**Kick-off: wooden activity cube for toddlers**

Nurseries and parents ask us for one sturdy table-top toy that keeps a child of one to three busy, in place of a box of single toys. We will make a wooden activity cube, with games on its faces and on top. Plan for 20,000 a year.

**Play.** Five different things to do: move beads along a winding path, steer something along a track, slide and count, turn one thing that turns another, and match shapes to openings. A one-year-old must be able to work each with one finger, at no more than 2 N. Any pieces that end up inside must come out again without tools.

**Size and mass.** The toy ships assembled and upright in our standard carton, 200 x 200 x 300 mm high inside. It weighs no more than 1.2 kg, so that a parent can move it with one hand.

**Safety.** It must meet EN 71-1 for children under 36 months:
- No small or sharp part may come off under a 90 N pull.
- No loose piece may fit the small-parts cylinder, 31.7 mm across.
- It must survive drops from 850 mm without giving up small or sharp parts.

Coatings must meet EN 71-3.

**Rough use.** Children lean on whatever stands highest. It must spring back after 90 N straight down.

**Environment.** Heated rooms, dry in winter and damp in summer, and regular wiping with a damp cloth. The moving parts must stay free all year.

**Cost.** No more than 15 dollars to make, packed. That leaves little for tooling or costly materials.

Processes and suppliers are open. Please come back with a layout, the load cases behind it and an honest list of what still needs testing.

The designer's answer:

The brief gives me three kinds of load. A finger works everything at 2 N, which settles play and friction. A 90 N pull may act on anything that can be gripped, and 90 N may press down on the highest part; these settle sections and fixings. The drop is the one I can't settle on paper. Beads and counting discs that suit a small hand are small parts, so they must be captive. Only pieces too big for the 31.7 mm cylinder may be loose.

**Five games on one box**

The bead maze needs height, so it goes on top. The track goes in front, the abacus on the left, the sorter on the right and the gears at the back. The gears set the width: a 16-tooth wheel drives two 12-tooth pinions, and at module 4 the train spans 135 mm. At module 5 it would span 169 mm, and the body would crowd the carton. I take a 150 mm cube.

Six 15 mm boards would be the simplest box. Against thin sides, floor and lid they add about 0.2 kg, after allowing for the rails saved, and that uses up the mass limit. So only the front and rear are 15 mm plywood. Four 18 x 18 mm pine rails join them, and carry 6 mm side walls and a 4 mm floor. Finger-jointed corners would need fitting and clamping on every cube. Rails come from profiled strip, cut to length, with one 3.5 x 40 screw in each end, and the cost aim decides for them. A rail on single screws could turn, so each side wall is glued into grooves in its two rails. The floor stays unglued, with 0.5 mm of play in its groove for damp.

The posted blocks must come out without tools. A door needs a hinge besides its catch, and makes a gap for fingers. I let the whole maze lift off instead: its 9 mm plywood lid lies on ledges in the upper rails and end panels, and the wires are the handle. The price is a maze that rocks. It weighs about 0.2 kg, and tips about the lid's lower edge, so a sideways push of 2 N x 60 / 123 mm, or about 1 N, at the top starts to lift the other edge. A finger's 2 N is enough for that, so the lid must hook in at one edge and have a catch that opens by hand at the opposite one; their hold has to be worked out. Even then the whole toy tips most easily toward the abacus, whose steel rods help to draw the centre of mass about 5 mm that way. It takes 10.3 N x 65 / 264 mm, or about 2.5 N, so a child who leans on it sideways could still fall with it. That hazard stays open: even a foot as wide as the carton would keep the force under 4 N, so a hold on the table, such as suction feet, has to be worked out before release.

**Wires that a child leans on**

Two wires cross the lid between the corners of an 82 mm square. One makes two and a half upright loops of 46 mm radius; the other is a wave that passes through them. With 90 N on the middle of the wave and its feet taken as pinned, each foot carries 45 N at 41 mm in both directions. In 3 mm wire that is 696 MPa of bending and 348 MPa of twist, together about 920 MPa. Soft steel yields near 235 MPa. It would need at least 5 mm wire, which adds about 120 g on top of a loose lid and takes 7 mm bores in 14 mm beads. I choose 3 mm hard-drawn carbon steel, taken at 1200 MPa, powder coated. Stainless would spare the coating, but the cost aim rules it out.

Bead bores are 5 mm. The longest bead, 12.8 mm, needs 12.8² / (8 x 16.4) = 1.2 mm of play on the inside of the wave's 18 mm bends, and has 1.8 mm over the coated wire.

For the feet, a thread and nut means a long cut in hard wire and a nut that can work loose. One groove and a bought E-clip do the job: 90 N on the 2.3 mm neck is 22 MPa. The clip pulls on a wide M3 washer under the lid, at 90 N / 25 mm² = 3.6 MPa. A beech cleat glued over each pair of feet shuts the clips in and backs the wires' tips. At 108 mm long, the cleat is no small part itself. A moulded ABS collar steadies each wire over 10.5 mm; all four are alike, so one small mould is the only one I need.

**A peg that crosses its own track**

The track is one 8.5 mm slot: four curved arms that meet in the middle, and two short branches. A beech stem of 7.4 mm runs in it, with a 20 mm knob outside and a 23 mm head inside. At the crossing the slot walls stop guiding the stem, and only the two heads keep it upright. That asks for little end play, so I set 0.8 mm, and for a wide inner head. The head has a limit: a peg parked in a branch stands 22.5 mm from the arm, plus 1.1 mm of slot play, so 23 mm just passes and 24 mm would block. Slot edges are rounded 1 mm, and the tongues at the crossing are blunted. A 90 N pull puts 0.5 MPa on the knob's glue, over 7.5 mm of stem.

**Rods, gears and blocks**

The abacus has three rows of three discs, 15 mm long, in an 84 mm window, which leaves 39 mm of travel. The rods are 6 mm mild steel, zinc plated. With 90 N at mid-span and loose ends, 90 x 84 / 4 over a section modulus of 21.2 mm³ gives 89 MPa, against 235 MPa for the steel. Beech dowel of 5.9 mm would save about 65 g, but it would see 94 MPa against about 105. Wood varies more than that margin, and a break would free small discs. The ends lie in epoxy, in seats in two battens behind the wall, so an outward pull presses them against the wall and not on glue.

Moulded gears would need two more tools. I rout them from 9 mm plywood, with coarse teeth whose roots take a 5 mm cutter. Backlash is 0.8 mm, for paint and damp. Each gear turns on a turned beech axle that seats on a shoulder, is glued through the rear panel and is capped inside.

The four blocks are a circle, a square, a triangle and a pentagon. The nearest confusion is the 35 mm round block at the pentagon opening, which is 33 mm across its flats' circle: 1 mm a side too large.

**Making and assembling 20,000**

Panels and lid are routed from stock plywood, and the floor is sawn from it. Rails, battens and cleats are cut from strip. The rods are cut from steel bar, deburred and then plated. Beads, discs, knobs, stems, axles and caps are turned from beech and tumbled. Blocks are sliced from dowel or strip and drum sanded. Wires are bent from coil, with their feet left bare for glue and clips. Screws, E-clips, steel washers and nylon gear washers are bought. Paint is water-based, and is rubbed smooth along the track before the pegs go in.

The gears go on the rear panel first. Each side wall is glued to its rails in a jig and screwed to the rear panel. The floor slides in, and the front panel follows with its pegs already captive. For the maze, the wave is wound into the loops and the beads are threaded. Then the lid and collars go on, followed by washers, clips and cleats. The maze is set on the cube and the blocks are posted.

**Check against the brief**

- Five games: met.
- Carton, 200 x 200 x 300 mm: met. The toy is 150 mm wide, 180 mm deep over knobs and gear axles, and 264.5 mm high.
- Mass, 1.2 kg: to be tested; I estimate 1.05 kg, plus the catch.
- One finger, 2 N: missed for the sorter, as a block must be gripped, and for the maze, as pushing a bead sideways at the top can rock the lid; to be tested for the rest. Will the buyer accept a whole hand at the sorter? On rough paint, with friction near 0.5, a peg can cock at the crossing and need pinching, so the paint along the track is rubbed smooth.
- Pieces out without tools: met with the loose lid; to be tried again with the catch.
- 90 N pull: to be tested. The sums hold, with a margin of 2.6 on the rods, but a weight dropped into the window may bend one.
- Small parts: met. The tightest loose piece is the round block, at 35 mm.
- 850 mm drop: to be tested. Landing on the maze can bend it.
- 90 N leaned on top: to be tested. I expect the loops to spring back from about 95 N, which is a thin margin. Sideways, with the lid held down, they bend for good from about 35 N.
- EN 71-3, damp and wiping: to be tested.
- Cost, 15 dollars packed: not costed. Parts, labour and packing must be priced before we release it. Strip rails, routed gears, plain carbon wire and a single mould serve it.

The lid's hook and catch are not in the model that follows. Next:

1. Work out the hold that the hook and catch need, draw them and load them; release waits for them.
2. Get the buyer's answer on the sorter, which also holds up release.
3. Meanwhile, try the pegs on a rubbed-down panel.
4. Work out the hold on the table, draw it and load it; release waits for it too.
5. Price parts, labour and packing before release.

design.py (build123d, millimetres) builds the pieces and their assembly, and ends with product, the parts list, where each made piece names the folder of its shop programs. Its other words: bodies: what moves as one, the first standing still; joins: how the copies of a body hold; joints: a tree, each at 0 in the pose drawn; couples: gears, screws, belts and cables; order: each copy with the way it comes from, and how far; show: about six seconds of the product at work; along: threaded on before the wire is fixed; yearly: how many are made in a year; spec: the ratings, loads, sizes and flows of such a product; turn: leaves its place by turning; lead: screwed in along its way.

FILE: design.py
"""Wooden activity cube: bead maze on top, peg track in front, abacus left, sorter right, gears behind."""
from math import acos, atan2, cos, degrees, radians, sin, sqrt, tan

from build123d import *


# Body
CUBE = 150
END_T, END_R = 15, 5  # front and rear panels
EDGE_R, LEAD_IN = 1, 0.5
RAIL, RAIL_R = 18, 3
RAIL_L = CUBE - 2 * END_T
RAIL_AT = (CUBE - RAIL) / 2  # rails, screws and side panels, from the middle
FIT, EDGE_PLAY, GLUE = 0.5, 0.8, 0.1  # play of the floor in its groove, at a board's edges, and a glue line
SIDE_T, SIDE_GROOVE = 6, 3.5  # a side panel is glued into its two rails, so that they can't turn on their screws
SIDE_W, SIDE_H = RAIL_L - EDGE_PLAY, CUBE - 2 * (RAIL - SIDE_GROOVE) - EDGE_PLAY
FLOOR_T, FLOOR_Z, FLOOR_GROOVE = 4, 5, 3
FLOOR_W, FLOOR_L = CUBE - 2 * (RAIL - FLOOR_GROOVE) - EDGE_PLAY, RAIL_L + 2 * FLOOR_GROOVE - EDGE_PLAY
LID_T, LID_R, LID_PLAY = 9, 10, 1
LEDGE, END_LEDGE, REBATE_R = 3, 4, 3  # the lid lies on four ledges, in the upper rails and the end panels
LID_W, LID_L = RAIL_L - LID_PLAY, RAIL_L + 2 * END_LEDGE - LID_PLAY
SCREW_HEAD, RECESS, RECESS_W, SINK_D = 7, 4, 0.9, 8  # 3.5 mm countersunk wood screw with a cross recess, and its 90 degree seat
SCREW_D, SCREW_L, SCREW_POINT, SCREW_TIP = 3.5, 40, 4.2, 0.3
CLEAR_D, PILOT_D, PILOT_L = 3.8, 2.5, 28

# Peg track: four like arms from the middle, and two branches square to their arms
SLOT_W, ARM_R, ARM_START, ARM_SWEEP = 8.5, 62, 145, 45
BRANCH_AT, BRANCH_L, TIP_R = 114, 22.5, 1.5  # TIP_R blunts the tongues between the slots
DIP = 1  # a seat at the upper right end keeps a peg parked there
KNOB_D, KNOB_L = 20, 12
KNOB_BORE, KNOB_SOCKET = 7.5, 8
PEG_PLAY = 0.8  # little end play keeps a peg upright over the crossing
STEM_HEAD = 23  # as wide as lets a peg pass one that is parked in a branch
HEAD_T, HEAD_R, HEAD_RIM = 5, 2, 0.5  # heads of peg stems and gear axles
STEM_D, STEM_L = KNOB_BORE - GLUE, END_T + PEG_PLAY + KNOB_SOCKET

# Abacus
WINDOW_W, WINDOW_H, WINDOW_R = 84, 82, 6
ROWS, ROW_PITCH, ROD_SEAT = 3, 24, 6.1
BATTEN_T = 10
BATTEN_W, BATTEN_L = 12, 96
ROD_D, ROD_L = ROD_SEAT - GLUE, WINDOW_W + 2 * BATTEN_W  # 6 mm steel bar: beech could break at 90 N and free the discs
DISCS, DISC_D, DISC_L, DISC_R = 3, 19, 15, 6
DISC_BORE = 6.5

# Bead maze: the wires' feet stand on the corners of a square
WIRE_D, FOOT = 3, 41  # hard-drawn wire: at a loop's top it springs back from about 35 N sideways and 95 N up or down
LOOP_R, LOOP_TURNS, LOOP_H = 46, 2.5, 67  # LOOP_H: the coil's axis over the lid
BLEND = 3  # the legs stand plumb and blend into the coil's slope
LOOP_L = 2 * sqrt(2 * FOOT**2 - LOOP_R**2)
LOOP_PITCH = LOOP_L / LOOP_TURNS
LOOP_SKEW = 45 - degrees(atan2(LOOP_L / 2, LOOP_R))
WAVE_H, WAVE_R = 71, 18
BEAD_D, BEAD_BORE, BALL_L, FLAT_L, FLAT_R = 14, 5, 12.8, 10, 4.3
BALL_AT, FLAT_AT = 270, 630  # degrees round the coil: the bottom of each loop
COLLAR_D, COLLAR_TOP, COLLAR_H, COLLAR_RIM = 14, 6, 2.5, 0.6
COLLAR_HOLE, COLLAR_L, BOND = 7, 8, 0.1  # BOND: the epoxy line round the shank and round the wire
DRAFT, BORE_DRAFT, COLLAR_ROOT = 1, 0.5, 0.5
COLLAR_BORE = WIRE_D + 2 * BOND
# Under the lid, an E-clip and washer hold each foot against a pull; its tip stands on the floor of a cleat's pocket
CLIP_D, CLIP_T, CLIP_GAP = 6, 0.6, 1.94  # DIN 6799 2.3
GROOVE_D, GROOVE_W = 2.3, 0.65  # its groove in the wire's foot, to DIN 6799
FOOT_WASHER = 9, 3.2, 0.8  # M3, ISO 7093: outside, bore, thickness
CLEAT_L, CLEAT_W, CLEAT_T, POCKET_D, POCKET_DEEP = 108, 18, 8, 10, 4
WIRE_IN = LID_T + POCKET_DEEP
GROOVE_AT = POCKET_DEEP - FOOT_WASHER[2] - CLIP_T  # from the tip to the flank that the clip bears on

# Gears on the rear panel
MODULE, PRESSURE, BACKLASH, TIP_ROUND = 4, 20, 0.8, 1
WHEEL_TEETH, PINION_TEETH, GEAR_T, GEAR_BORE, GEAR_PLAY = 16, 12, 9, 10.5, 1
WHEEL_DROP, PINION_ANGLES = 16, (45, 135)
WASHER_D, WASHER_BORE, WASHER_T = 20, 10.5, 2  # M10 nylon washer
CAP_D, CAP_L, CAP_SOCKET = 18, 10, 6
AXLE_HEAD, AXLE_HOLE = 20, 8
JOURNAL_D, JOURNAL_L = 10, WASHER_T + GEAR_T + GEAR_PLAY  # its shoulder seats on the panel and sets the gear's end play
SPIGOT_D, SPIGOT_L = AXLE_HOLE - GLUE, END_T + CAP_SOCKET - LEAD_IN

# Sorter in the right wall, and its blocks
BLOCK_L, BLOCK_PLAY, OPENING_AT = 26, 0.5, 26
BLOCK_R, BLOCK_EDGE = 1.2, 0.7  # the least that the sanding drum rounds a sawn slice's corners and ends
BEVEL = 4  # takes the points off the triangle
SHAPES = {  # sides, radius to the flats, place on the panel; a wrong block is 1 mm a side or more too large, any way round
    "round": (0, 17.5, (OPENING_AT, -OPENING_AT)),
    "square": (4, 15, (-OPENING_AT, -OPENING_AT)),
    "triangle": (3, 12.5, (-OPENING_AT, OPENING_AT - BEVEL)),
    "pentagon": (5, 16, (OPENING_AT, OPENING_AT)),
}

UP = (Align.CENTER, Align.CENTER, Align.MIN)
DOWN = (Align.CENTER, Align.CENTER, Align.MAX)


def polar(radius, angle):
    return Vector(radius * cos(radians(angle)), radius * sin(radians(angle)))


def corners(half):
    return [(-half, -half), (half, -half), (half, half), (-half, half)]


ARM_CENTRE = -polar(ARM_R, ARM_START)
ARM_END = ARM_CENTRE + polar(ARM_R, ARM_START - ARM_SWEEP)
BRANCH_END = ARM_CENTRE + polar(ARM_R + BRANCH_L, BRANCH_AT)
WHEEL_AT = Vector(0, -WHEEL_DROP)
AXLES = [WHEEL_AT, *(WHEEL_AT + polar(MODULE * (WHEEL_TEETH + PINION_TEETH) / 2, a) for a in PINION_ANGLES)]
ROW_AT = [ROW_PITCH * ((ROWS - 1) / 2 - k) for k in range(ROWS)]


def floor_groove():
    with BuildSketch() as groove:
        with Locations((0, FLOOR_Z + (FLOOR_T + FIT - CUBE) / 2)):
            SlotCenterToCenter(FLOOR_W + EDGE_PLAY, FLOOR_T + FIT)
    return groove.sketch


def track():
    with BuildSketch() as slot:
        with BuildLine(mode=Mode.PRIVATE):
            arm = CenterArc(ARM_CENTRE, ARM_R, ARM_START, -ARM_SWEEP)
        SlotArc(arm, SLOT_W)
        mirror(about=Plane.YZ)
        mirror(about=Plane.XZ)
        middle = ARM_CENTRE + polar(ARM_R + BRANCH_L / 2, BRANCH_AT)
        with Locations(middle, -middle):
            SlotCenterToCenter(BRANCH_L, SLOT_W, rotation=BRANCH_AT)
        with Locations(ARM_END - (0, DIP / 2)):
            SlotCenterToCenter(DIP, SLOT_W, rotation=90)
        fork = ARM_CENTRE + polar(ARM_R, BRANCH_AT)
        fillet([v for v in slot.vertices() for at in (Vector(), fork, -fork, ARM_END)
                if 0.55 < v.distance_to(at) / SLOT_W < 1], TIP_R)
    return slot.sketch


def end_panel():
    """What the front and rear panels share. The inner face lies on z = 0."""
    with BuildPart() as panel:
        with BuildSketch():
            RectangleRounded(CUBE, CUBE, END_R)
        extrude(amount=END_T)
        fillet(panel.edges().filter_by(Plane.XY), EDGE_R)
        extrude(floor_groove(), FLOOR_GROOVE, mode=Mode.SUBTRACT)
        with BuildSketch(), Locations((0, CUBE / 2)):  # ledge for the lid
            RectangleRounded(RAIL_L, 2 * LID_T, REBATE_R)
        extrude(amount=END_LEDGE, mode=Mode.SUBTRACT)
        with Locations(Plane.XY.offset(END_T)), Locations(*corners(RAIL_AT)):
            CounterSinkHole(CLEAR_D / 2, SINK_D / 2, counter_sink_angle=90)
    return panel.part


def make_front_panel():
    with BuildPart() as panel:
        add(end_panel())
        extrude(track(), END_T, dir=(0, 0, 1), mode=Mode.SUBTRACT)
        fillet(panel.edges(Select.LAST).filter_by(Plane.XY), EDGE_R)
    return panel.part


def make_rear_panel():
    with BuildPart() as panel:
        add(end_panel())
        with Locations(*AXLES):
            Hole(AXLE_HOLE / 2)
    return panel.part


def rail_section(upper):
    """The outside of the cube lies toward -x; the groove faces the other rail."""
    out = 1 if upper else -1
    with BuildSketch() as section:
        Rectangle(RAIL, RAIL)
        fillet(section.vertices().sort_by_distance((-RAIL, out * RAIL, 0))[0], END_R)
        fillet([v for v in section.vertices() if abs(v.X * v.Y) > RAIL**2 / 4 - 1], RAIL_R)
        with Locations((0, -out * RAIL / 2)):
            Rectangle(SIDE_T + 2 * GLUE, 2 * SIDE_GROOVE, mode=Mode.SUBTRACT)
        if upper:
            with Locations((RAIL / 2, RAIL / 2)):  # ledge for the lid
                Rectangle(2 * LEDGE, 2 * LID_T, mode=Mode.SUBTRACT)
        else:
            with Locations((RAIL / 2, FLOOR_Z + (FLOOR_T + FIT - RAIL) / 2)):  # groove for the floor
                Rectangle(2 * FLOOR_GROOVE, FLOOR_T + FIT, mode=Mode.SUBTRACT)
    return section.sketch


def rail(upper):
    with BuildPart() as bar:
        extrude(rail_section(upper), RAIL_L / 2, both=True)
        with Locations(Plane.XY.offset(RAIL_L / 2), Plane.YX.offset(RAIL_L / 2)):
            Hole(PILOT_D / 2, PILOT_L)
    return bar.part


def make_upper_rail():
    return rail(upper=True)


def make_lower_rail():
    return rail(upper=False)


def make_floor():
    with BuildPart() as floor:
        Box(FLOOR_W, FLOOR_L, FLOOR_T, align=UP)
    return floor.part


def make_lid():
    with BuildPart() as lid:
        with BuildSketch():
            RectangleRounded(LID_W, LID_L, LID_R)
        extrude(amount=LID_T)
        fillet(lid.edges().filter_by(Plane.XY), EDGE_R)
        with Locations(Plane.XY.offset(LID_T)), Locations(*corners(FOOT)):
            CounterSinkHole(COLLAR_HOLE / 2, COLLAR_HOLE / 2 + COLLAR_ROOT, counter_sink_angle=90)
    return lid.part


def make_cleat():
    """The face on z = 0 is glued under the lid, and shuts two clips in."""
    with BuildPart() as cleat:
        Box(CLEAT_L, CLEAT_W, CLEAT_T, align=DOWN)
        fillet(cleat.edges().filter_by(Axis.X), EDGE_R)
        with Locations((-FOOT, 0), (FOOT, 0)):
            Hole(POCKET_D / 2, POCKET_DEEP)
    return cleat.part


def window():
    with BuildSketch() as opening:
        RectangleRounded(WINDOW_W, WINDOW_H, WINDOW_R)
    return opening.sketch


def block_corners(shape):
    sides, radius, _ = SHAPES[shape]
    with BuildSketch() as polygon:
        RegularPolygon(radius, sides, major_radius=False, rotation=180 / sides - 90)
        if sides == 3:
            chamfer(polygon.vertices(), BEVEL)
    return polygon.sketch


def block_outline(shape):
    sides, radius, _ = SHAPES[shape]
    with BuildSketch() as outline:
        if sides:
            add(block_corners(shape))
            fillet(outline.vertices(), BLOCK_R)
        else:
            Circle(radius)
    return outline.sketch


def sorter_openings():
    with BuildSketch() as openings:
        for shape, (_, _, place) in SHAPES.items():
            with Locations(place):
                add(offset(block_outline(shape), BLOCK_PLAY, mode=Mode.PRIVATE))
    return openings.sketch


def side_panel(openings):
    with BuildPart() as panel:
        Box(SIDE_W, SIDE_H, SIDE_T, align=UP)
        extrude(openings, SIDE_T, mode=Mode.SUBTRACT)
        fillet([e for rim in panel.faces().sort_by(Axis.Z)[-1].inner_wires() for e in rim.edges()], EDGE_R)
    return panel.part


def make_abacus_panel():
    return side_panel(window())


def make_sorter_panel():
    return side_panel(sorter_openings())


def make_batten():
    """The face on z = 0 is glued to the panel, which shuts the rods' seats."""
    with BuildPart() as batten:
        Box(BATTEN_L, BATTEN_W, BATTEN_T, align=DOWN)
        with BuildSketch(Plane.XZ):
            with Locations(*[(at, 0) for at in ROW_AT]):
                SlotCenterToCenter(ROD_SEAT, ROD_SEAT, rotation=90)
        extrude(amount=BATTEN_W, both=True, mode=Mode.SUBTRACT)
    return batten.part


def make_rod():
    with BuildPart() as rod:
        Cylinder(ROD_D / 2, ROD_L)
    return rod.part


def bead(diameter, length, rounding, bore):
    with BuildPart() as body:
        Cylinder(diameter / 2, length)
        fillet(body.edges().filter_by(GeomType.CIRCLE), rounding)
        Hole(bore / 2)
    return body.part


def make_disc():
    return bead(DISC_D, DISC_L, DISC_R, DISC_BORE)


def make_flat_bead():
    return bead(BEAD_D, FLAT_L, FLAT_R, BEAD_BORE)


def make_ball_bead():
    with BuildPart() as ball:
        Sphere(BEAD_D / 2)
        Box(BEAD_D, BEAD_D, BALL_L, mode=Mode.INTERSECT)
        Hole(BEAD_BORE / 2)
    return ball.part


def headed_pin(head, *steps):
    """The head stands on z = 0 and the shank points down; a step is its diameter and its reach from the head."""
    with BuildPart() as pin:
        Cylinder(head / 2, HEAD_T, align=UP)
        fillet(pin.edges().sort_by(Axis.Z)[-1], HEAD_R)
        fillet(pin.edges().sort_by(Axis.Z)[0], HEAD_RIM)
        for diameter, reach in steps:
            Cylinder(diameter / 2, reach, align=DOWN)
        chamfer(pin.edges().sort_by(Axis.Z)[0], LEAD_IN)
    return pin.part


def make_stem():
    return headed_pin(STEM_HEAD, (STEM_D, STEM_L))


def make_axle():
    return headed_pin(AXLE_HEAD, (JOURNAL_D, JOURNAL_L), (SPIGOT_D, JOURNAL_L + SPIGOT_L))


def socket_cap(diameter, length, bore, depth):
    """The socket opens on z = 0."""
    with BuildPart() as cap:
        Cylinder(diameter / 2, length, align=UP)
        fillet(cap.edges().filter_by(GeomType.CIRCLE), EDGE_R)
        Cylinder(bore / 2, depth, align=UP, mode=Mode.SUBTRACT)
    return cap.part


def make_knob():
    return socket_cap(KNOB_D, KNOB_L, KNOB_BORE, KNOB_SOCKET)


def make_axle_cap():
    return socket_cap(CAP_D, CAP_L, AXLE_HOLE, CAP_SOCKET)


def gear_outline(teeth):
    """Involute flanks drawn as arcs, with round tips and roots; a tooth points along +x."""
    pitch = MODULE * teeth / 2
    base, tip, root, step = pitch * cos(radians(PRESSURE)), pitch + MODULE, pitch - 1.25 * MODULE, 360 / teeth

    def involute(r):
        return degrees(tan(acos(base / r)) - acos(base / r))

    def flank(r, at, side):
        return polar(r, at + side * (step / 4 - degrees(BACKLASH / 4 / pitch) + involute(pitch) - involute(r)))

    with BuildSketch() as outline:
        with BuildLine():
            for at in (k * step for k in range(teeth)):
                ThreePointArc(*(flank(r, at, -1) for r in (base, pitch, tip - TIP_ROUND)))
                ThreePointArc(flank(tip - TIP_ROUND, at, -1), polar(tip, at), flank(tip - TIP_ROUND, at, 1))
                ThreePointArc(*(flank(r, at, 1) for r in (tip - TIP_ROUND, pitch, base)))
                ThreePointArc(flank(base, at, 1), polar(root, at + step / 2), flank(base, at + step, -1))
        make_face()
    return outline.sketch


def gear(teeth):
    with BuildPart() as wheel:
        extrude(gear_outline(teeth), GEAR_T, dir=(0, 0, 1))
        Hole(GEAR_BORE / 2)
    return wheel.part


def make_wheel():
    return gear(WHEEL_TEETH)


def make_pinion():
    return gear(PINION_TEETH)


def block(shape):
    with BuildPart() as prism:
        extrude(block_outline(shape), BLOCK_L)
        fillet(prism.edges().filter_by(Plane.XY), BLOCK_EDGE)
    return prism.part


def make_round_block():
    return block("round")


def make_square_block():
    return block("square")


def make_triangle_block():
    return block("triangle")


def make_pentagon_block():
    return block("pentagon")


def coil():
    """The loops wind left-handed about z."""
    return Helix(LOOP_PITCH, LOOP_L, LOOP_R, center=(0, 0, -LOOP_L / 2), lefthand=True)


def with_feet(bent):
    """Both tips of a wire are chamfered, and grooved for their E-clips."""
    with BuildPart() as wire:
        add(bent)
        tips = wire.faces().filter_by(GeomType.PLANE)
        chamfer(tips.edges(), LEAD_IN)
        with BuildSketch(*[Plane(tip).offset(-GROOVE_AT) for tip in tips]):
            Circle(WIRE_D)
            Circle(GROOVE_D / 2, mode=Mode.SUBTRACT)
        extrude(amount=-GROOVE_W, mode=Mode.SUBTRACT)
    return wire.part


def make_loop_wire():
    """The legs point along +y."""
    full, down = coil(), Vector(0, 1)
    loops = full.trim(BLEND / full.length, 1 - BLEND / full.length)
    with BuildPart() as wire:
        with BuildLine() as path:
            add(loops)
            for end, way in ((0, 1), (1, -1)):
                leg = Line(full @ end + down * (LOOP_H + WIRE_IN), full @ end + down * BLEND)
                Spline(leg @ 1, loops @ end, tangents=(-down, (loops % end) * way))
        with BuildSketch(Plane(path.wire() @ 0, z_dir=down)):
            Circle(WIRE_D / 2)
        sweep(path=path.wire())
    return with_feet(wire.part)


def make_wave_wire():
    """z = 0 is the lid's top."""
    with BuildPart() as wire:
        with BuildLine() as path:
            FilletPolyline((-FOOT, -FOOT, -WIRE_IN), (-FOOT, -FOOT, WAVE_H), (0, -FOOT, WAVE_H),
                           (0, FOOT, WAVE_H), (FOOT, FOOT, WAVE_H), (FOOT, FOOT, -WIRE_IN), radius=WAVE_R)
        with BuildSketch(Plane((-FOOT, -FOOT, -WIRE_IN))):
            Circle(WIRE_D / 2)
        sweep(path=path.line)
    return with_feet(wire.part)


def make_collar():
    """A low dome on a shank, glued into the lid and round the wire."""
    shank, bore, slope = COLLAR_HOLE / 2 - BOND, COLLAR_BORE / 2, tan(radians(DRAFT))
    with BuildPart() as collar:
        with BuildSketch(Plane.XZ) as profile:
            with BuildLine():
                rim, top = (COLLAR_D / 2 - COLLAR_RIM * slope, COLLAR_RIM), (COLLAR_TOP / 2, COLLAR_H)
                mouth = bore + (COLLAR_H + COLLAR_L) * tan(radians(BORE_DRAFT))
                Polyline(top, (bore, COLLAR_H), (mouth, -COLLAR_L), (shank - COLLAR_L * slope, -COLLAR_L),
                         (shank, 0), (COLLAR_D / 2, 0), rim)
                RadiusArc(top, rim, COLLAR_D / 2)
            make_face()
            fillet(profile.vertices().sort_by_distance((shank, 0, 0))[0], COLLAR_ROOT)
        revolve(axis=Axis.Z)
    return collar.part


def flat_washer(diameter, bore, thickness):
    with BuildPart() as washer:
        Cylinder(diameter / 2, thickness, align=UP)
        Hole(bore / 2)
    return washer.part


def make_washer():
    return flat_washer(WASHER_D, WASHER_BORE, WASHER_T)


def make_foot_washer():
    return flat_washer(*FOOT_WASHER)


def make_clip():
    """It opens toward +x."""
    with BuildPart() as clip:
        with BuildSketch():
            Circle(CLIP_D / 2)
            Circle(GROOVE_D / 2, mode=Mode.SUBTRACT)
            Rectangle(CLIP_D, CLIP_GAP, align=(Align.MIN, Align.CENTER), mode=Mode.SUBTRACT)
        extrude(amount=CLIP_T)
    return clip.part


def make_screw():
    with BuildPart() as screw:
        with BuildSketch(Plane.XZ):
            with BuildLine():
                Polyline((0, 0), (SCREW_HEAD / 2, 0), (SCREW_D / 2, (SCREW_D - SCREW_HEAD) / 2),
                         (SCREW_D / 2, SCREW_POINT - SCREW_L), (SCREW_TIP / 2, -SCREW_L), (0, -SCREW_L), close=True)
            make_face()
        revolve(axis=Axis.Z)
        with BuildSketch(Plane.XZ, Plane.YZ):
            Polygon((-RECESS / 2, 0), (0, -RECESS / 2), (RECESS / 2, 0), align=None)
        extrude(amount=RECESS_W / 2, both=True, mode=Mode.SUBTRACT)
    return screw.part


# Each wall's place: the middle of its inner face, z outward, y up
FRONT = Pos(0, -RAIL_L / 2, CUBE / 2) * Rot(90, 0, 0)
REAR = Rot(0, 0, 180) * FRONT
RIGHT = Pos(RAIL_AT - SIDE_T / 2, 0, (CUBE - EDGE_PLAY) / 2) * Rot(0, 0, 90) * Rot(90, 0, 0)
LEFT = Rot(0, 0, 180) * RIGHT
TOP = Pos(0, 0, CUBE)
LOOPS = Pos(0, 0, CUBE + LOOP_H) * Rot(0, 0, -LOOP_SKEW) * Rot(90, 0, 180)
RAILS = [Rot(0, 0, a) * Pos(-RAIL_AT, 0, CUBE / 2) * Rot(90, 0, 0) for a in (0, 180)]
FEET = [TOP * Pos(at) for at in corners(FOOT)]
PEGS = [FRONT * Pos(at) * Pos(0, 0, -PEG_PLAY / 2) for at in (ARM_END, (ARM_END.X, -ARM_END.Y), -BRANCH_END)]
GEARS = [REAR * Pos(at) for at in AXLES]
RODS = [LEFT * Pos(0, at, -ROD_SEAT / 2) * Rot(0, 90, 0) for at in ROW_AT]
DISC_AT = [Pos(0, 0, WINDOW_W / 2 - (k + 0.5) * DISC_L) for k in range(DISCS)]
STACK = [Pos(0, 0, COLLAR_H + k * (FLAT_L + BALL_L) + z) for k in range(2) for z in (FLAT_L / 2, FLAT_L + BALL_L / 2)]
# The blocks lie on the floor in line with their openings, those of the upper row further in
BLOCKS = {shape: Pos(-BLOCK_L / 2 - up, along, FLOOR_Z + FLOOR_T + radius) * Rot(90, 90, 0)
          for shape, (_, radius, (along, up)) in SHAPES.items()}

if __name__ == "__main__":
    upper_rail, lower_rail, screw, batten, rod = make_upper_rail(), make_lower_rail(), make_screw(), make_batten(), make_rod()
    disc, ball, flat, stem, knob = make_disc(), make_ball_bead(), make_flat_bead(), make_stem(), make_knob()

    pinion, axle, washer, cap = make_pinion(), make_axle(), make_washer(), make_axle_cap()
    collar, foot_washer, clip, cleat = make_collar(), make_foot_washer(), make_clip(), make_cleat()
    on_stem, on_washer = Pos(0, 0, END_T + PEG_PLAY), Pos(0, 0, END_T + WASHER_T)
    under_lid = Pos(0, 0, -LID_T - FOOT_WASHER[2])
    sunk = Pos(0, 0, END_T - (SINK_D - SCREW_HEAD) / 2)

    assembly = Compound(children=[
        FRONT * make_front_panel(),  # Front panel-1
        REAR * make_rear_panel(),  # Rear panel-1
        *[at * Pos(0, RAIL_AT) * upper_rail for at in RAILS],  # Upper rail
        *[at * Pos(0, -RAIL_AT) * lower_rail for at in RAILS],  # Lower rail
        *[wall * Pos(at) * sunk * screw for wall in (FRONT, REAR) for at in corners(RAIL_AT)],  # Screw
        Pos(0, 0, FLOOR_Z) * make_floor(),  # Floor-1
        LEFT * make_abacus_panel(),  # Abacus panel-1
        *[LEFT * Pos(side * (WINDOW_W + BATTEN_W) / 2, 0) * Rot(0, 0, 90) * batten for side in (-1, 1)],  # Batten
        *[at * rod for at in RODS],  # Rod
        *[RODS[0] * at * disc for at in DISC_AT],  # Rust disc
        *[RODS[1] * at * disc for at in DISC_AT],  # White disc
        *[RODS[2] * at * disc for at in DISC_AT],  # Pink disc
        *[at * Rot(180, 0, 0) * stem for at in PEGS],  # Stem
        PEGS[0] * on_stem * knob,  # Green knob-1
        PEGS[1] * on_stem * knob,  # Grey knob-1
        PEGS[2] * on_stem * knob,  # Rust knob-1
        GEARS[0] * on_washer * make_wheel(),  # Wheel-1
        *[at * on_washer * pinion for at in GEARS[1:]],  # Pinion
        *[at * Pos(0, 0, END_T + JOURNAL_L) * axle for at in GEARS],  # Axle
        *[at * Pos(0, 0, END_T) * washer for at in GEARS],  # Washer
        *[at * Rot(180, 0, 0) * cap for at in GEARS],  # Axle cap
        RIGHT * make_sorter_panel(),  # Sorter panel-1
        BLOCKS["round"] * make_round_block(),  # Round block-1
        BLOCKS["square"] * make_square_block(),  # Square block-1
        BLOCKS["triangle"] * make_triangle_block(),  # Triangle block-1
        BLOCKS["pentagon"] * make_pentagon_block(),  # Pentagon block-1
        TOP * Pos(0, 0, -LID_T) * make_lid(),  # Lid-1
        LOOPS * make_loop_wire(),  # Loop wire-1
        TOP * make_wave_wire(),  # Wave wire-1
        *[at * collar for at in FEET],  # Collar
        *[at * under_lid * foot_washer for at in FEET],  # Foot washer
        *[at * under_lid * Rot(180, 0, 0) * clip for at in FEET],  # E-clip
        *[TOP * Pos(side * FOOT, 0, -LID_T) * Rot(0, 0, 90) * cleat for side in (-1, 1)],  # Cleat
        FEET[0] * STACK[0] * flat,  # White bead-1
        FEET[0] * STACK[1] * ball,  # Rust ball-1
        FEET[0] * STACK[2] * flat,  # Blue bead-1
        FEET[0] * STACK[3] * ball,  # White ball-1
        FEET[3] * STACK[0] * flat,  # White bead-2
        FEET[3] * STACK[1] * ball,  # Green ball-1
        LOOPS * (coil() ^ BALL_AT / 360 / LOOP_TURNS) * ball,  # Rust ball-2
        LOOPS * (coil() ^ FLAT_AT / 360 / LOOP_TURNS) * flat,  # Pink bead-1
    ])

TAN, SAGE, RUST, WHITE, PINK = "#ab8b6e paint", "#a6aa9b paint", "#a8633a paint", "#dcdbd8 paint", "#bfa59b paint"
GREEN, GREY, BLUE = "#b9c1b5 paint", "#97959c paint", "#b3c4cd paint"
MADE = {  # folder, material, finish
    "Front panel": ("front_panel", "plywood", TAN),
    "Rear panel": ("rear_panel", "plywood", TAN),
    "Upper rail": ("upper_rail", "pine", "pine"),
    "Lower rail": ("lower_rail", "pine", "pine"),
    "Floor": ("floor", "plywood", "plywood"),
    "Lid": ("lid", "plywood", TAN),
    "Abacus panel": ("abacus_panel", "plywood", SAGE),
    "Sorter panel": ("sorter_panel", "plywood", SAGE),
    "Batten": ("batten", "beech", SAGE),
    "Rod": ("rod", "steel", "zinc steel"),
    "Rust disc": ("disc", "beech", RUST),
    "White disc": ("disc", "beech", WHITE),
    "Pink disc": ("disc", "beech", PINK),
    "Stem": ("stem", "beech", "beech"),
    "Green knob": ("knob", "beech", GREEN),
    "Grey knob": ("knob", "beech", GREY),
    "Rust knob": ("knob", "beech", RUST),
    "Wheel": ("wheel", "plywood", RUST),
    "Pinion": ("pinion", "plywood", GREEN),
    "Axle": ("axle", "beech", "beech"),
    "Axle cap": ("axle_cap", "beech", TAN),
    "Round block": ("round_block", "beech", RUST),
    "Square block": ("square_block", "beech", BLUE),
    "Triangle block": ("triangle_block", "beech", PINK),
    "Pentagon block": ("pentagon_block", "beech", GREEN),
    # Both wires are plain hard-drawn carbon steel (EN 10270-1 SL), powder coated
    "Loop wire": ("loop_wire", "spring steel", TAN),
    "Wave wire": ("wave_wire", "spring steel", "#8e9199 paint"),
    "Collar": ("collar", "ABS", "#c2a48e plastic"),
    "Cleat": ("cleat", "beech", "beech"),
    "White bead": ("flat_bead", "beech", WHITE),
    "Blue bead": ("flat_bead", "beech", BLUE),
    "Pink bead": ("flat_bead", "beech", PINK),
    "Rust ball": ("ball_bead", "beech", RUST),
    "White ball": ("ball_bead", "beech", WHITE),
    "Green ball": ("ball_bead", "beech", GREEN),
}

X, Y, Z = Vector(1, 0, 0), Vector(0, 1, 0), Vector(0, 0, 1)
LOOP_AXIS = polar(1, -90 - LOOP_SKEW)
KNOBS = ["Green knob-1", "Grey knob-1", "Rust knob-1"]
WHEELS = ["Wheel-1", "Pinion-1", "Pinion-2"]
ROW_DISCS = [[f"{colour} disc-{k + 1}" for k in range(DISCS)] for colour in ("Rust", "White", "Pink")]
WAVE_BEADS = ["White bead-1", "Rust ball-1", "Blue bead-1", "White ball-1"]
LOOP_BEADS = ["White bead-2", "Green ball-1", "Rust ball-2", "Pink bead-1"]
WALLS = ["Abacus panel-1", "Sorter panel-1"]
BLOCK_NAMES = {shape: f"{shape.title()} block-1" for shape in SHAPES}
DISC_TRAVEL = WINDOW_W - DISCS * DISC_L
SLOT_PLAY = (SLOT_W - STEM_D) / 2
ARM_RANGE = [-degrees(SLOT_PLAY / ARM_R), ARM_SWEEP + degrees(sqrt(SLOT_PLAY / ARM_R))]
WAVE_RISE, LOOP_RISE = 10, 49  # the beads' straight run up a leg, into the first bend
TO_LEG, TO_BEAD = 260, 330  # degrees from a loop's bottom to just short of the nearer leg, and of the bead in the other loop
LID_LIFT = 40


def copies(name, count, first=1):
    return [f"{name}-{k}" for k in range(first, first + count)]


def put(names, way, travel):
    return {"put": names, "from": way, "travel": travel}


def joint(body, kind, on, at, axis, **more):
    return {"name": body, "type": kind, "on": on, "moves": body, "at": at.position, "axis": axis, **more}


def row(names, on, at, axis, travel, **more):
    """Beads that touch on one rod or wire: each slides once those before it have gone."""
    return [joint(name, "slide", on, at, axis, range=[0, travel], after=dict.fromkeys(names[k + 1:], travel), **more)
            for k, name in enumerate(names)]


product = {
    "name": "Wooden activity cube toy",
    "yearly": 20000,
    "pieces": {
        **{name: dict(zip(("folder", "material", "finish"), line)) for name, line in MADE.items()},
        "Screw": {"bought": "WOOD 3.5x40", "finish": "zinc steel"},
        "Washer": {"bought": "NYLON M10"},
        "E-clip": {"bought": "DIN6799 2.3", "finish": "blackened steel"},
        "Foot washer": {"bought": "wide washer M3, ISO 7093", "material": "steel", "finish": "zinc steel", "grams": 0.35},
    },
    "bodies": {
        "cube": ["Front panel-1"],
        "maze": ["Lid-1", "Loop wire-1", "Wave wire-1", *copies("Cleat", 2),
                 *copies("Collar", 4), *copies("Foot washer", 4), *copies("E-clip", 4)],
        **{knob: [knob, stem] for knob, stem in zip(KNOBS, copies("Stem", 3))},
        **{name: [name] for name in WHEELS + sum(ROW_DISCS, []) + WAVE_BEADS + LOOP_BEADS},
    },
    "joins": [
        *[[knob, stem, "glue"] for knob, stem in zip(KNOBS, copies("Stem", 3))],
        *[[batten, other, "glue"] for batten in copies("Batten", 2) for other in ["Abacus panel-1", *copies("Rod", ROWS)]],
        *[[f"Axle-{k}", other, "glue"] for k in (1, 2, 3) for other in ("Rear panel-1", f"Axle cap-{k}")],
        *[[wall, f"{level} rail-{k}", "glue"] for k, wall in enumerate(WALLS, 1) for level in ("Upper", "Lower")],
        *[[f"Collar-{k}", other, "glue"] for k, wire in enumerate(["Wave wire-1", "Loop wire-1"] * 2, 1) for other in ("Lid-1", wire)],
        *[[f"E-clip-{k}", wire, "snap"] for k, wire in enumerate(["Wave wire-1", "Loop wire-1"] * 2, 1)],
        *[[cleat, "Lid-1", "glue"] for cleat in copies("Cleat", 2)],
        # The blocks are loose: they tumble in the cube, and come out under the lifted lid
        *[[block, "Floor-1", "rests"] for block in BLOCK_NAMES.values()],
    ],
    "joints": [
        # The maze lies on its ledges by its weight, and lifts right off, beyond this range
        joint("maze", "slide", "cube", TOP, Z, range=[0, LID_LIFT], loose=True),
        # A peg has no pivot: it is loose but captive, spins, and runs through the whole track to all six ends.
        # Each joint is only the arm or branch where its peg stands; let go, a peg may run downhill
        joint(KNOBS[0], "hinge", "cube", FRONT * Pos(ARM_CENTRE), -Y, range=ARM_RANGE, slack=True, holds_by="hand"),
        joint(KNOBS[1], "hinge", "cube", FRONT * Pos(ARM_CENTRE.X, -ARM_CENTRE.Y), Y, range=ARM_RANGE, slack=True, holds_by="hand"),
        joint(KNOBS[2], "slide", "cube", PEGS[2], polar(1, BRANCH_AT).rotate(Axis.X, 90),
              range=[-SLOT_PLAY, BRANCH_L + SLOT_PLAY], slack=True, holds_by="hand"),
        *[joint(name, "hinge", "cube", at, Y) for name, at in zip(WHEELS, GEARS)],
        # The discs also spin, and hang on their rods by the play of their bores
        *[slide for names, at in zip(ROW_DISCS, RODS) for slide in row(names, "cube", at, Y, DISC_TRAVEL)],
        # Every bead spins, and runs its whole wire from collar to collar; these slides are only the first leg
        *row(WAVE_BEADS, "maze", FEET[0], Z, WAVE_RISE, slack=True, holds_by="hand"),
        *row(LOOP_BEADS[:2], "maze", FEET[3], Z, LOOP_RISE, slack=True, holds_by="hand"),
        # No thread: these two beads ride loose round the coil, and go on down either leg
        joint(LOOP_BEADS[2], "screw", "maze", LOOPS, -LOOP_AXIS, pitch=-LOOP_PITCH, range=[-TO_LEG, TO_BEAD + TO_LEG],
              after={LOOP_BEADS[3]: TO_LEG}, slack=True, holds_by="hand"),
        joint(LOOP_BEADS[3], "screw", "maze", LOOPS, -LOOP_AXIS, pitch=-LOOP_PITCH, range=[-TO_BEAD, TO_LEG],
              slack=True, holds_by="hand"),
    ],
    "couples": [{"follows": pinion, "drive": WHEELS[0], "ratio": -WHEEL_TEETH / PINION_TEETH, "between": [pinion, WHEELS[0]]}
                for pinion in WHEELS[1:]],
    "order": [
        {"put": ["Rear panel-1"]},
        put(copies("Washer", 3), Y, 10),
        *[put([name], Y, 20) for name in WHEELS],
        put(copies("Axle", 3), Y, 40),
        put(copies("Axle cap", 3), -Y, 20),
        # Each wall is glued up first, in a jig that holds its rails by their pilot holes
        {"group": "sorter", "steps": [{"put": ["Sorter panel-1"]}, put(["Upper rail-2"], Z, 10), put(["Lower rail-2"], -Z, 10)]},
        {"group": "abacus", "steps": [
            {"put": ["Abacus panel-1"]},
            *[step for k, names in enumerate(ROW_DISCS, 1) for step in (
                {"group": f"row {k}", "steps": [{"put": [f"Rod-{k}"]}, *[put([name], Y, ROD_L) for name in names]]},
                put([f"@row {k}"], X, 30))],
            put(copies("Batten", 2), X, 20), put(["Upper rail-1"], Z, 10), put(["Lower rail-1"], -Z, 10)]},
        put(["@sorter"], -Y, 30),
        put(["@abacus"], -Y, 30),
        put(copies("Screw", 4, 5), Y, 50),
        put(["Floor-1"], -Y, 130),
        {"group": "peg track", "steps": [{"put": ["Front panel-1"]}, put(copies("Stem", 3), Y, 30), put(KNOBS, -Y, 20)]},
        put(["@peg track"], -Y, 30),
        put(copies("Screw", 4), -Y, 50),
        {"group": "maze", "steps": [
            {"put": ["Loop wire-1"]},
            # The wave wire is wound into the coil, one leg running between the turns, and then swung to its corners
            {**put(["Wave wire-1"], LOOP_AXIS, CUBE), "lead": -LOOP_PITCH, "at": LOOPS.position,
             "turn": {"at": TOP.position, "axis": Z, "angle": 45 - LOOP_SKEW}},
            *[{"put": [name], "along": "Wave wire-1"} for name in WAVE_BEADS[::-1]],
            *[{"put": [name], "along": "Loop wire-1"} for name in LOOP_BEADS[::-1]],
            {"group": "lid", "steps": [{"put": ["Lid-1"]}, put(copies("Collar", 4), Z, 10)]},
            put(["@lid"], -Z, 20),
            put(copies("Foot washer", 4), -Z, 10),
            put(copies("E-clip", 4), -X, 10),  # snapped into the grooves while the collars' epoxy is wet, and locked with a drop of it
            put(copies("Cleat", 2), -Z, 10)]},
        put(["@maze"], Z, 30),
        *[{"put": [BLOCK_NAMES[shape]], "path": [Z * (RIGHT.position.Z + up - BLOCKS[shape].position.Z), X * CUBE]}
          for shape, (_, _, (_, up)) in reversed(SHAPES.items())],
    ],
    "show": [
        {"move": {KNOBS[0]: ARM_SWEEP, KNOBS[2]: BRANCH_L, **dict.fromkeys(ROW_DISCS[0], DISC_TRAVEL),
                  **dict.fromkeys(LOOP_BEADS[:2], LOOP_RISE), LOOP_BEADS[3]: TO_LEG, WHEELS[0]: 90}, "seconds": 1.3},
        {"move": {KNOBS[0]: 0, KNOBS[2]: 0, **dict.fromkeys(ROW_DISCS[1][1:], DISC_TRAVEL),
                  **dict.fromkeys(LOOP_BEADS[:2], 0), LOOP_BEADS[2]: 360, WHEELS[0]: 180}, "seconds": 1.3},
        {"move": {KNOBS[1]: ARM_SWEEP, ROW_DISCS[2][-1]: DISC_TRAVEL, **dict.fromkeys(WAVE_BEADS, WAVE_RISE),
                  LOOP_BEADS[2]: 0, WHEELS[0]: 270}, "seconds": 1.3},
        {"move": {KNOBS[1]: 0, **dict.fromkeys(sum(ROW_DISCS, []) + WAVE_BEADS + LOOP_BEADS, 0), WHEELS[0]: 360}, "seconds": 1.3},
        {"move": {"maze": LID_LIFT}, "seconds": 0.6},
        {"move": {"maze": 0}, "seconds": 0.6},
    ],
    "spec": {"work": [{"drive": WHEELS[0], "by": "finger", "out": WHEELS[1], "travel": 360 * WHEEL_TEETH / PINION_TEETH}],
             "size": [CUBE, None, CUBE + LOOP_H + LOOP_R + WIRE_D / 2], "use": "toy", "drop_mm": 850,
             # 90 N is the toy standard's pull, under which nothing may come off
             "loads": [{"on": KNOBS[0], "newtons": 90, "way": -Y}, {"on": "Axle-1", "newtons": 90, "way": Y},
                       {"on": "Rod-2", "newtons": 90, "way": -X},
                       *[{"on": wire, "newtons": 90, "way": way, "at": Z * (CUBE + top)} for way in (Z, -Z)  # pulled, leant on
                         for wire, top in (("Wave wire-1", WAVE_H), ("Loop wire-1", LOOP_H + LOOP_R))]]},
}
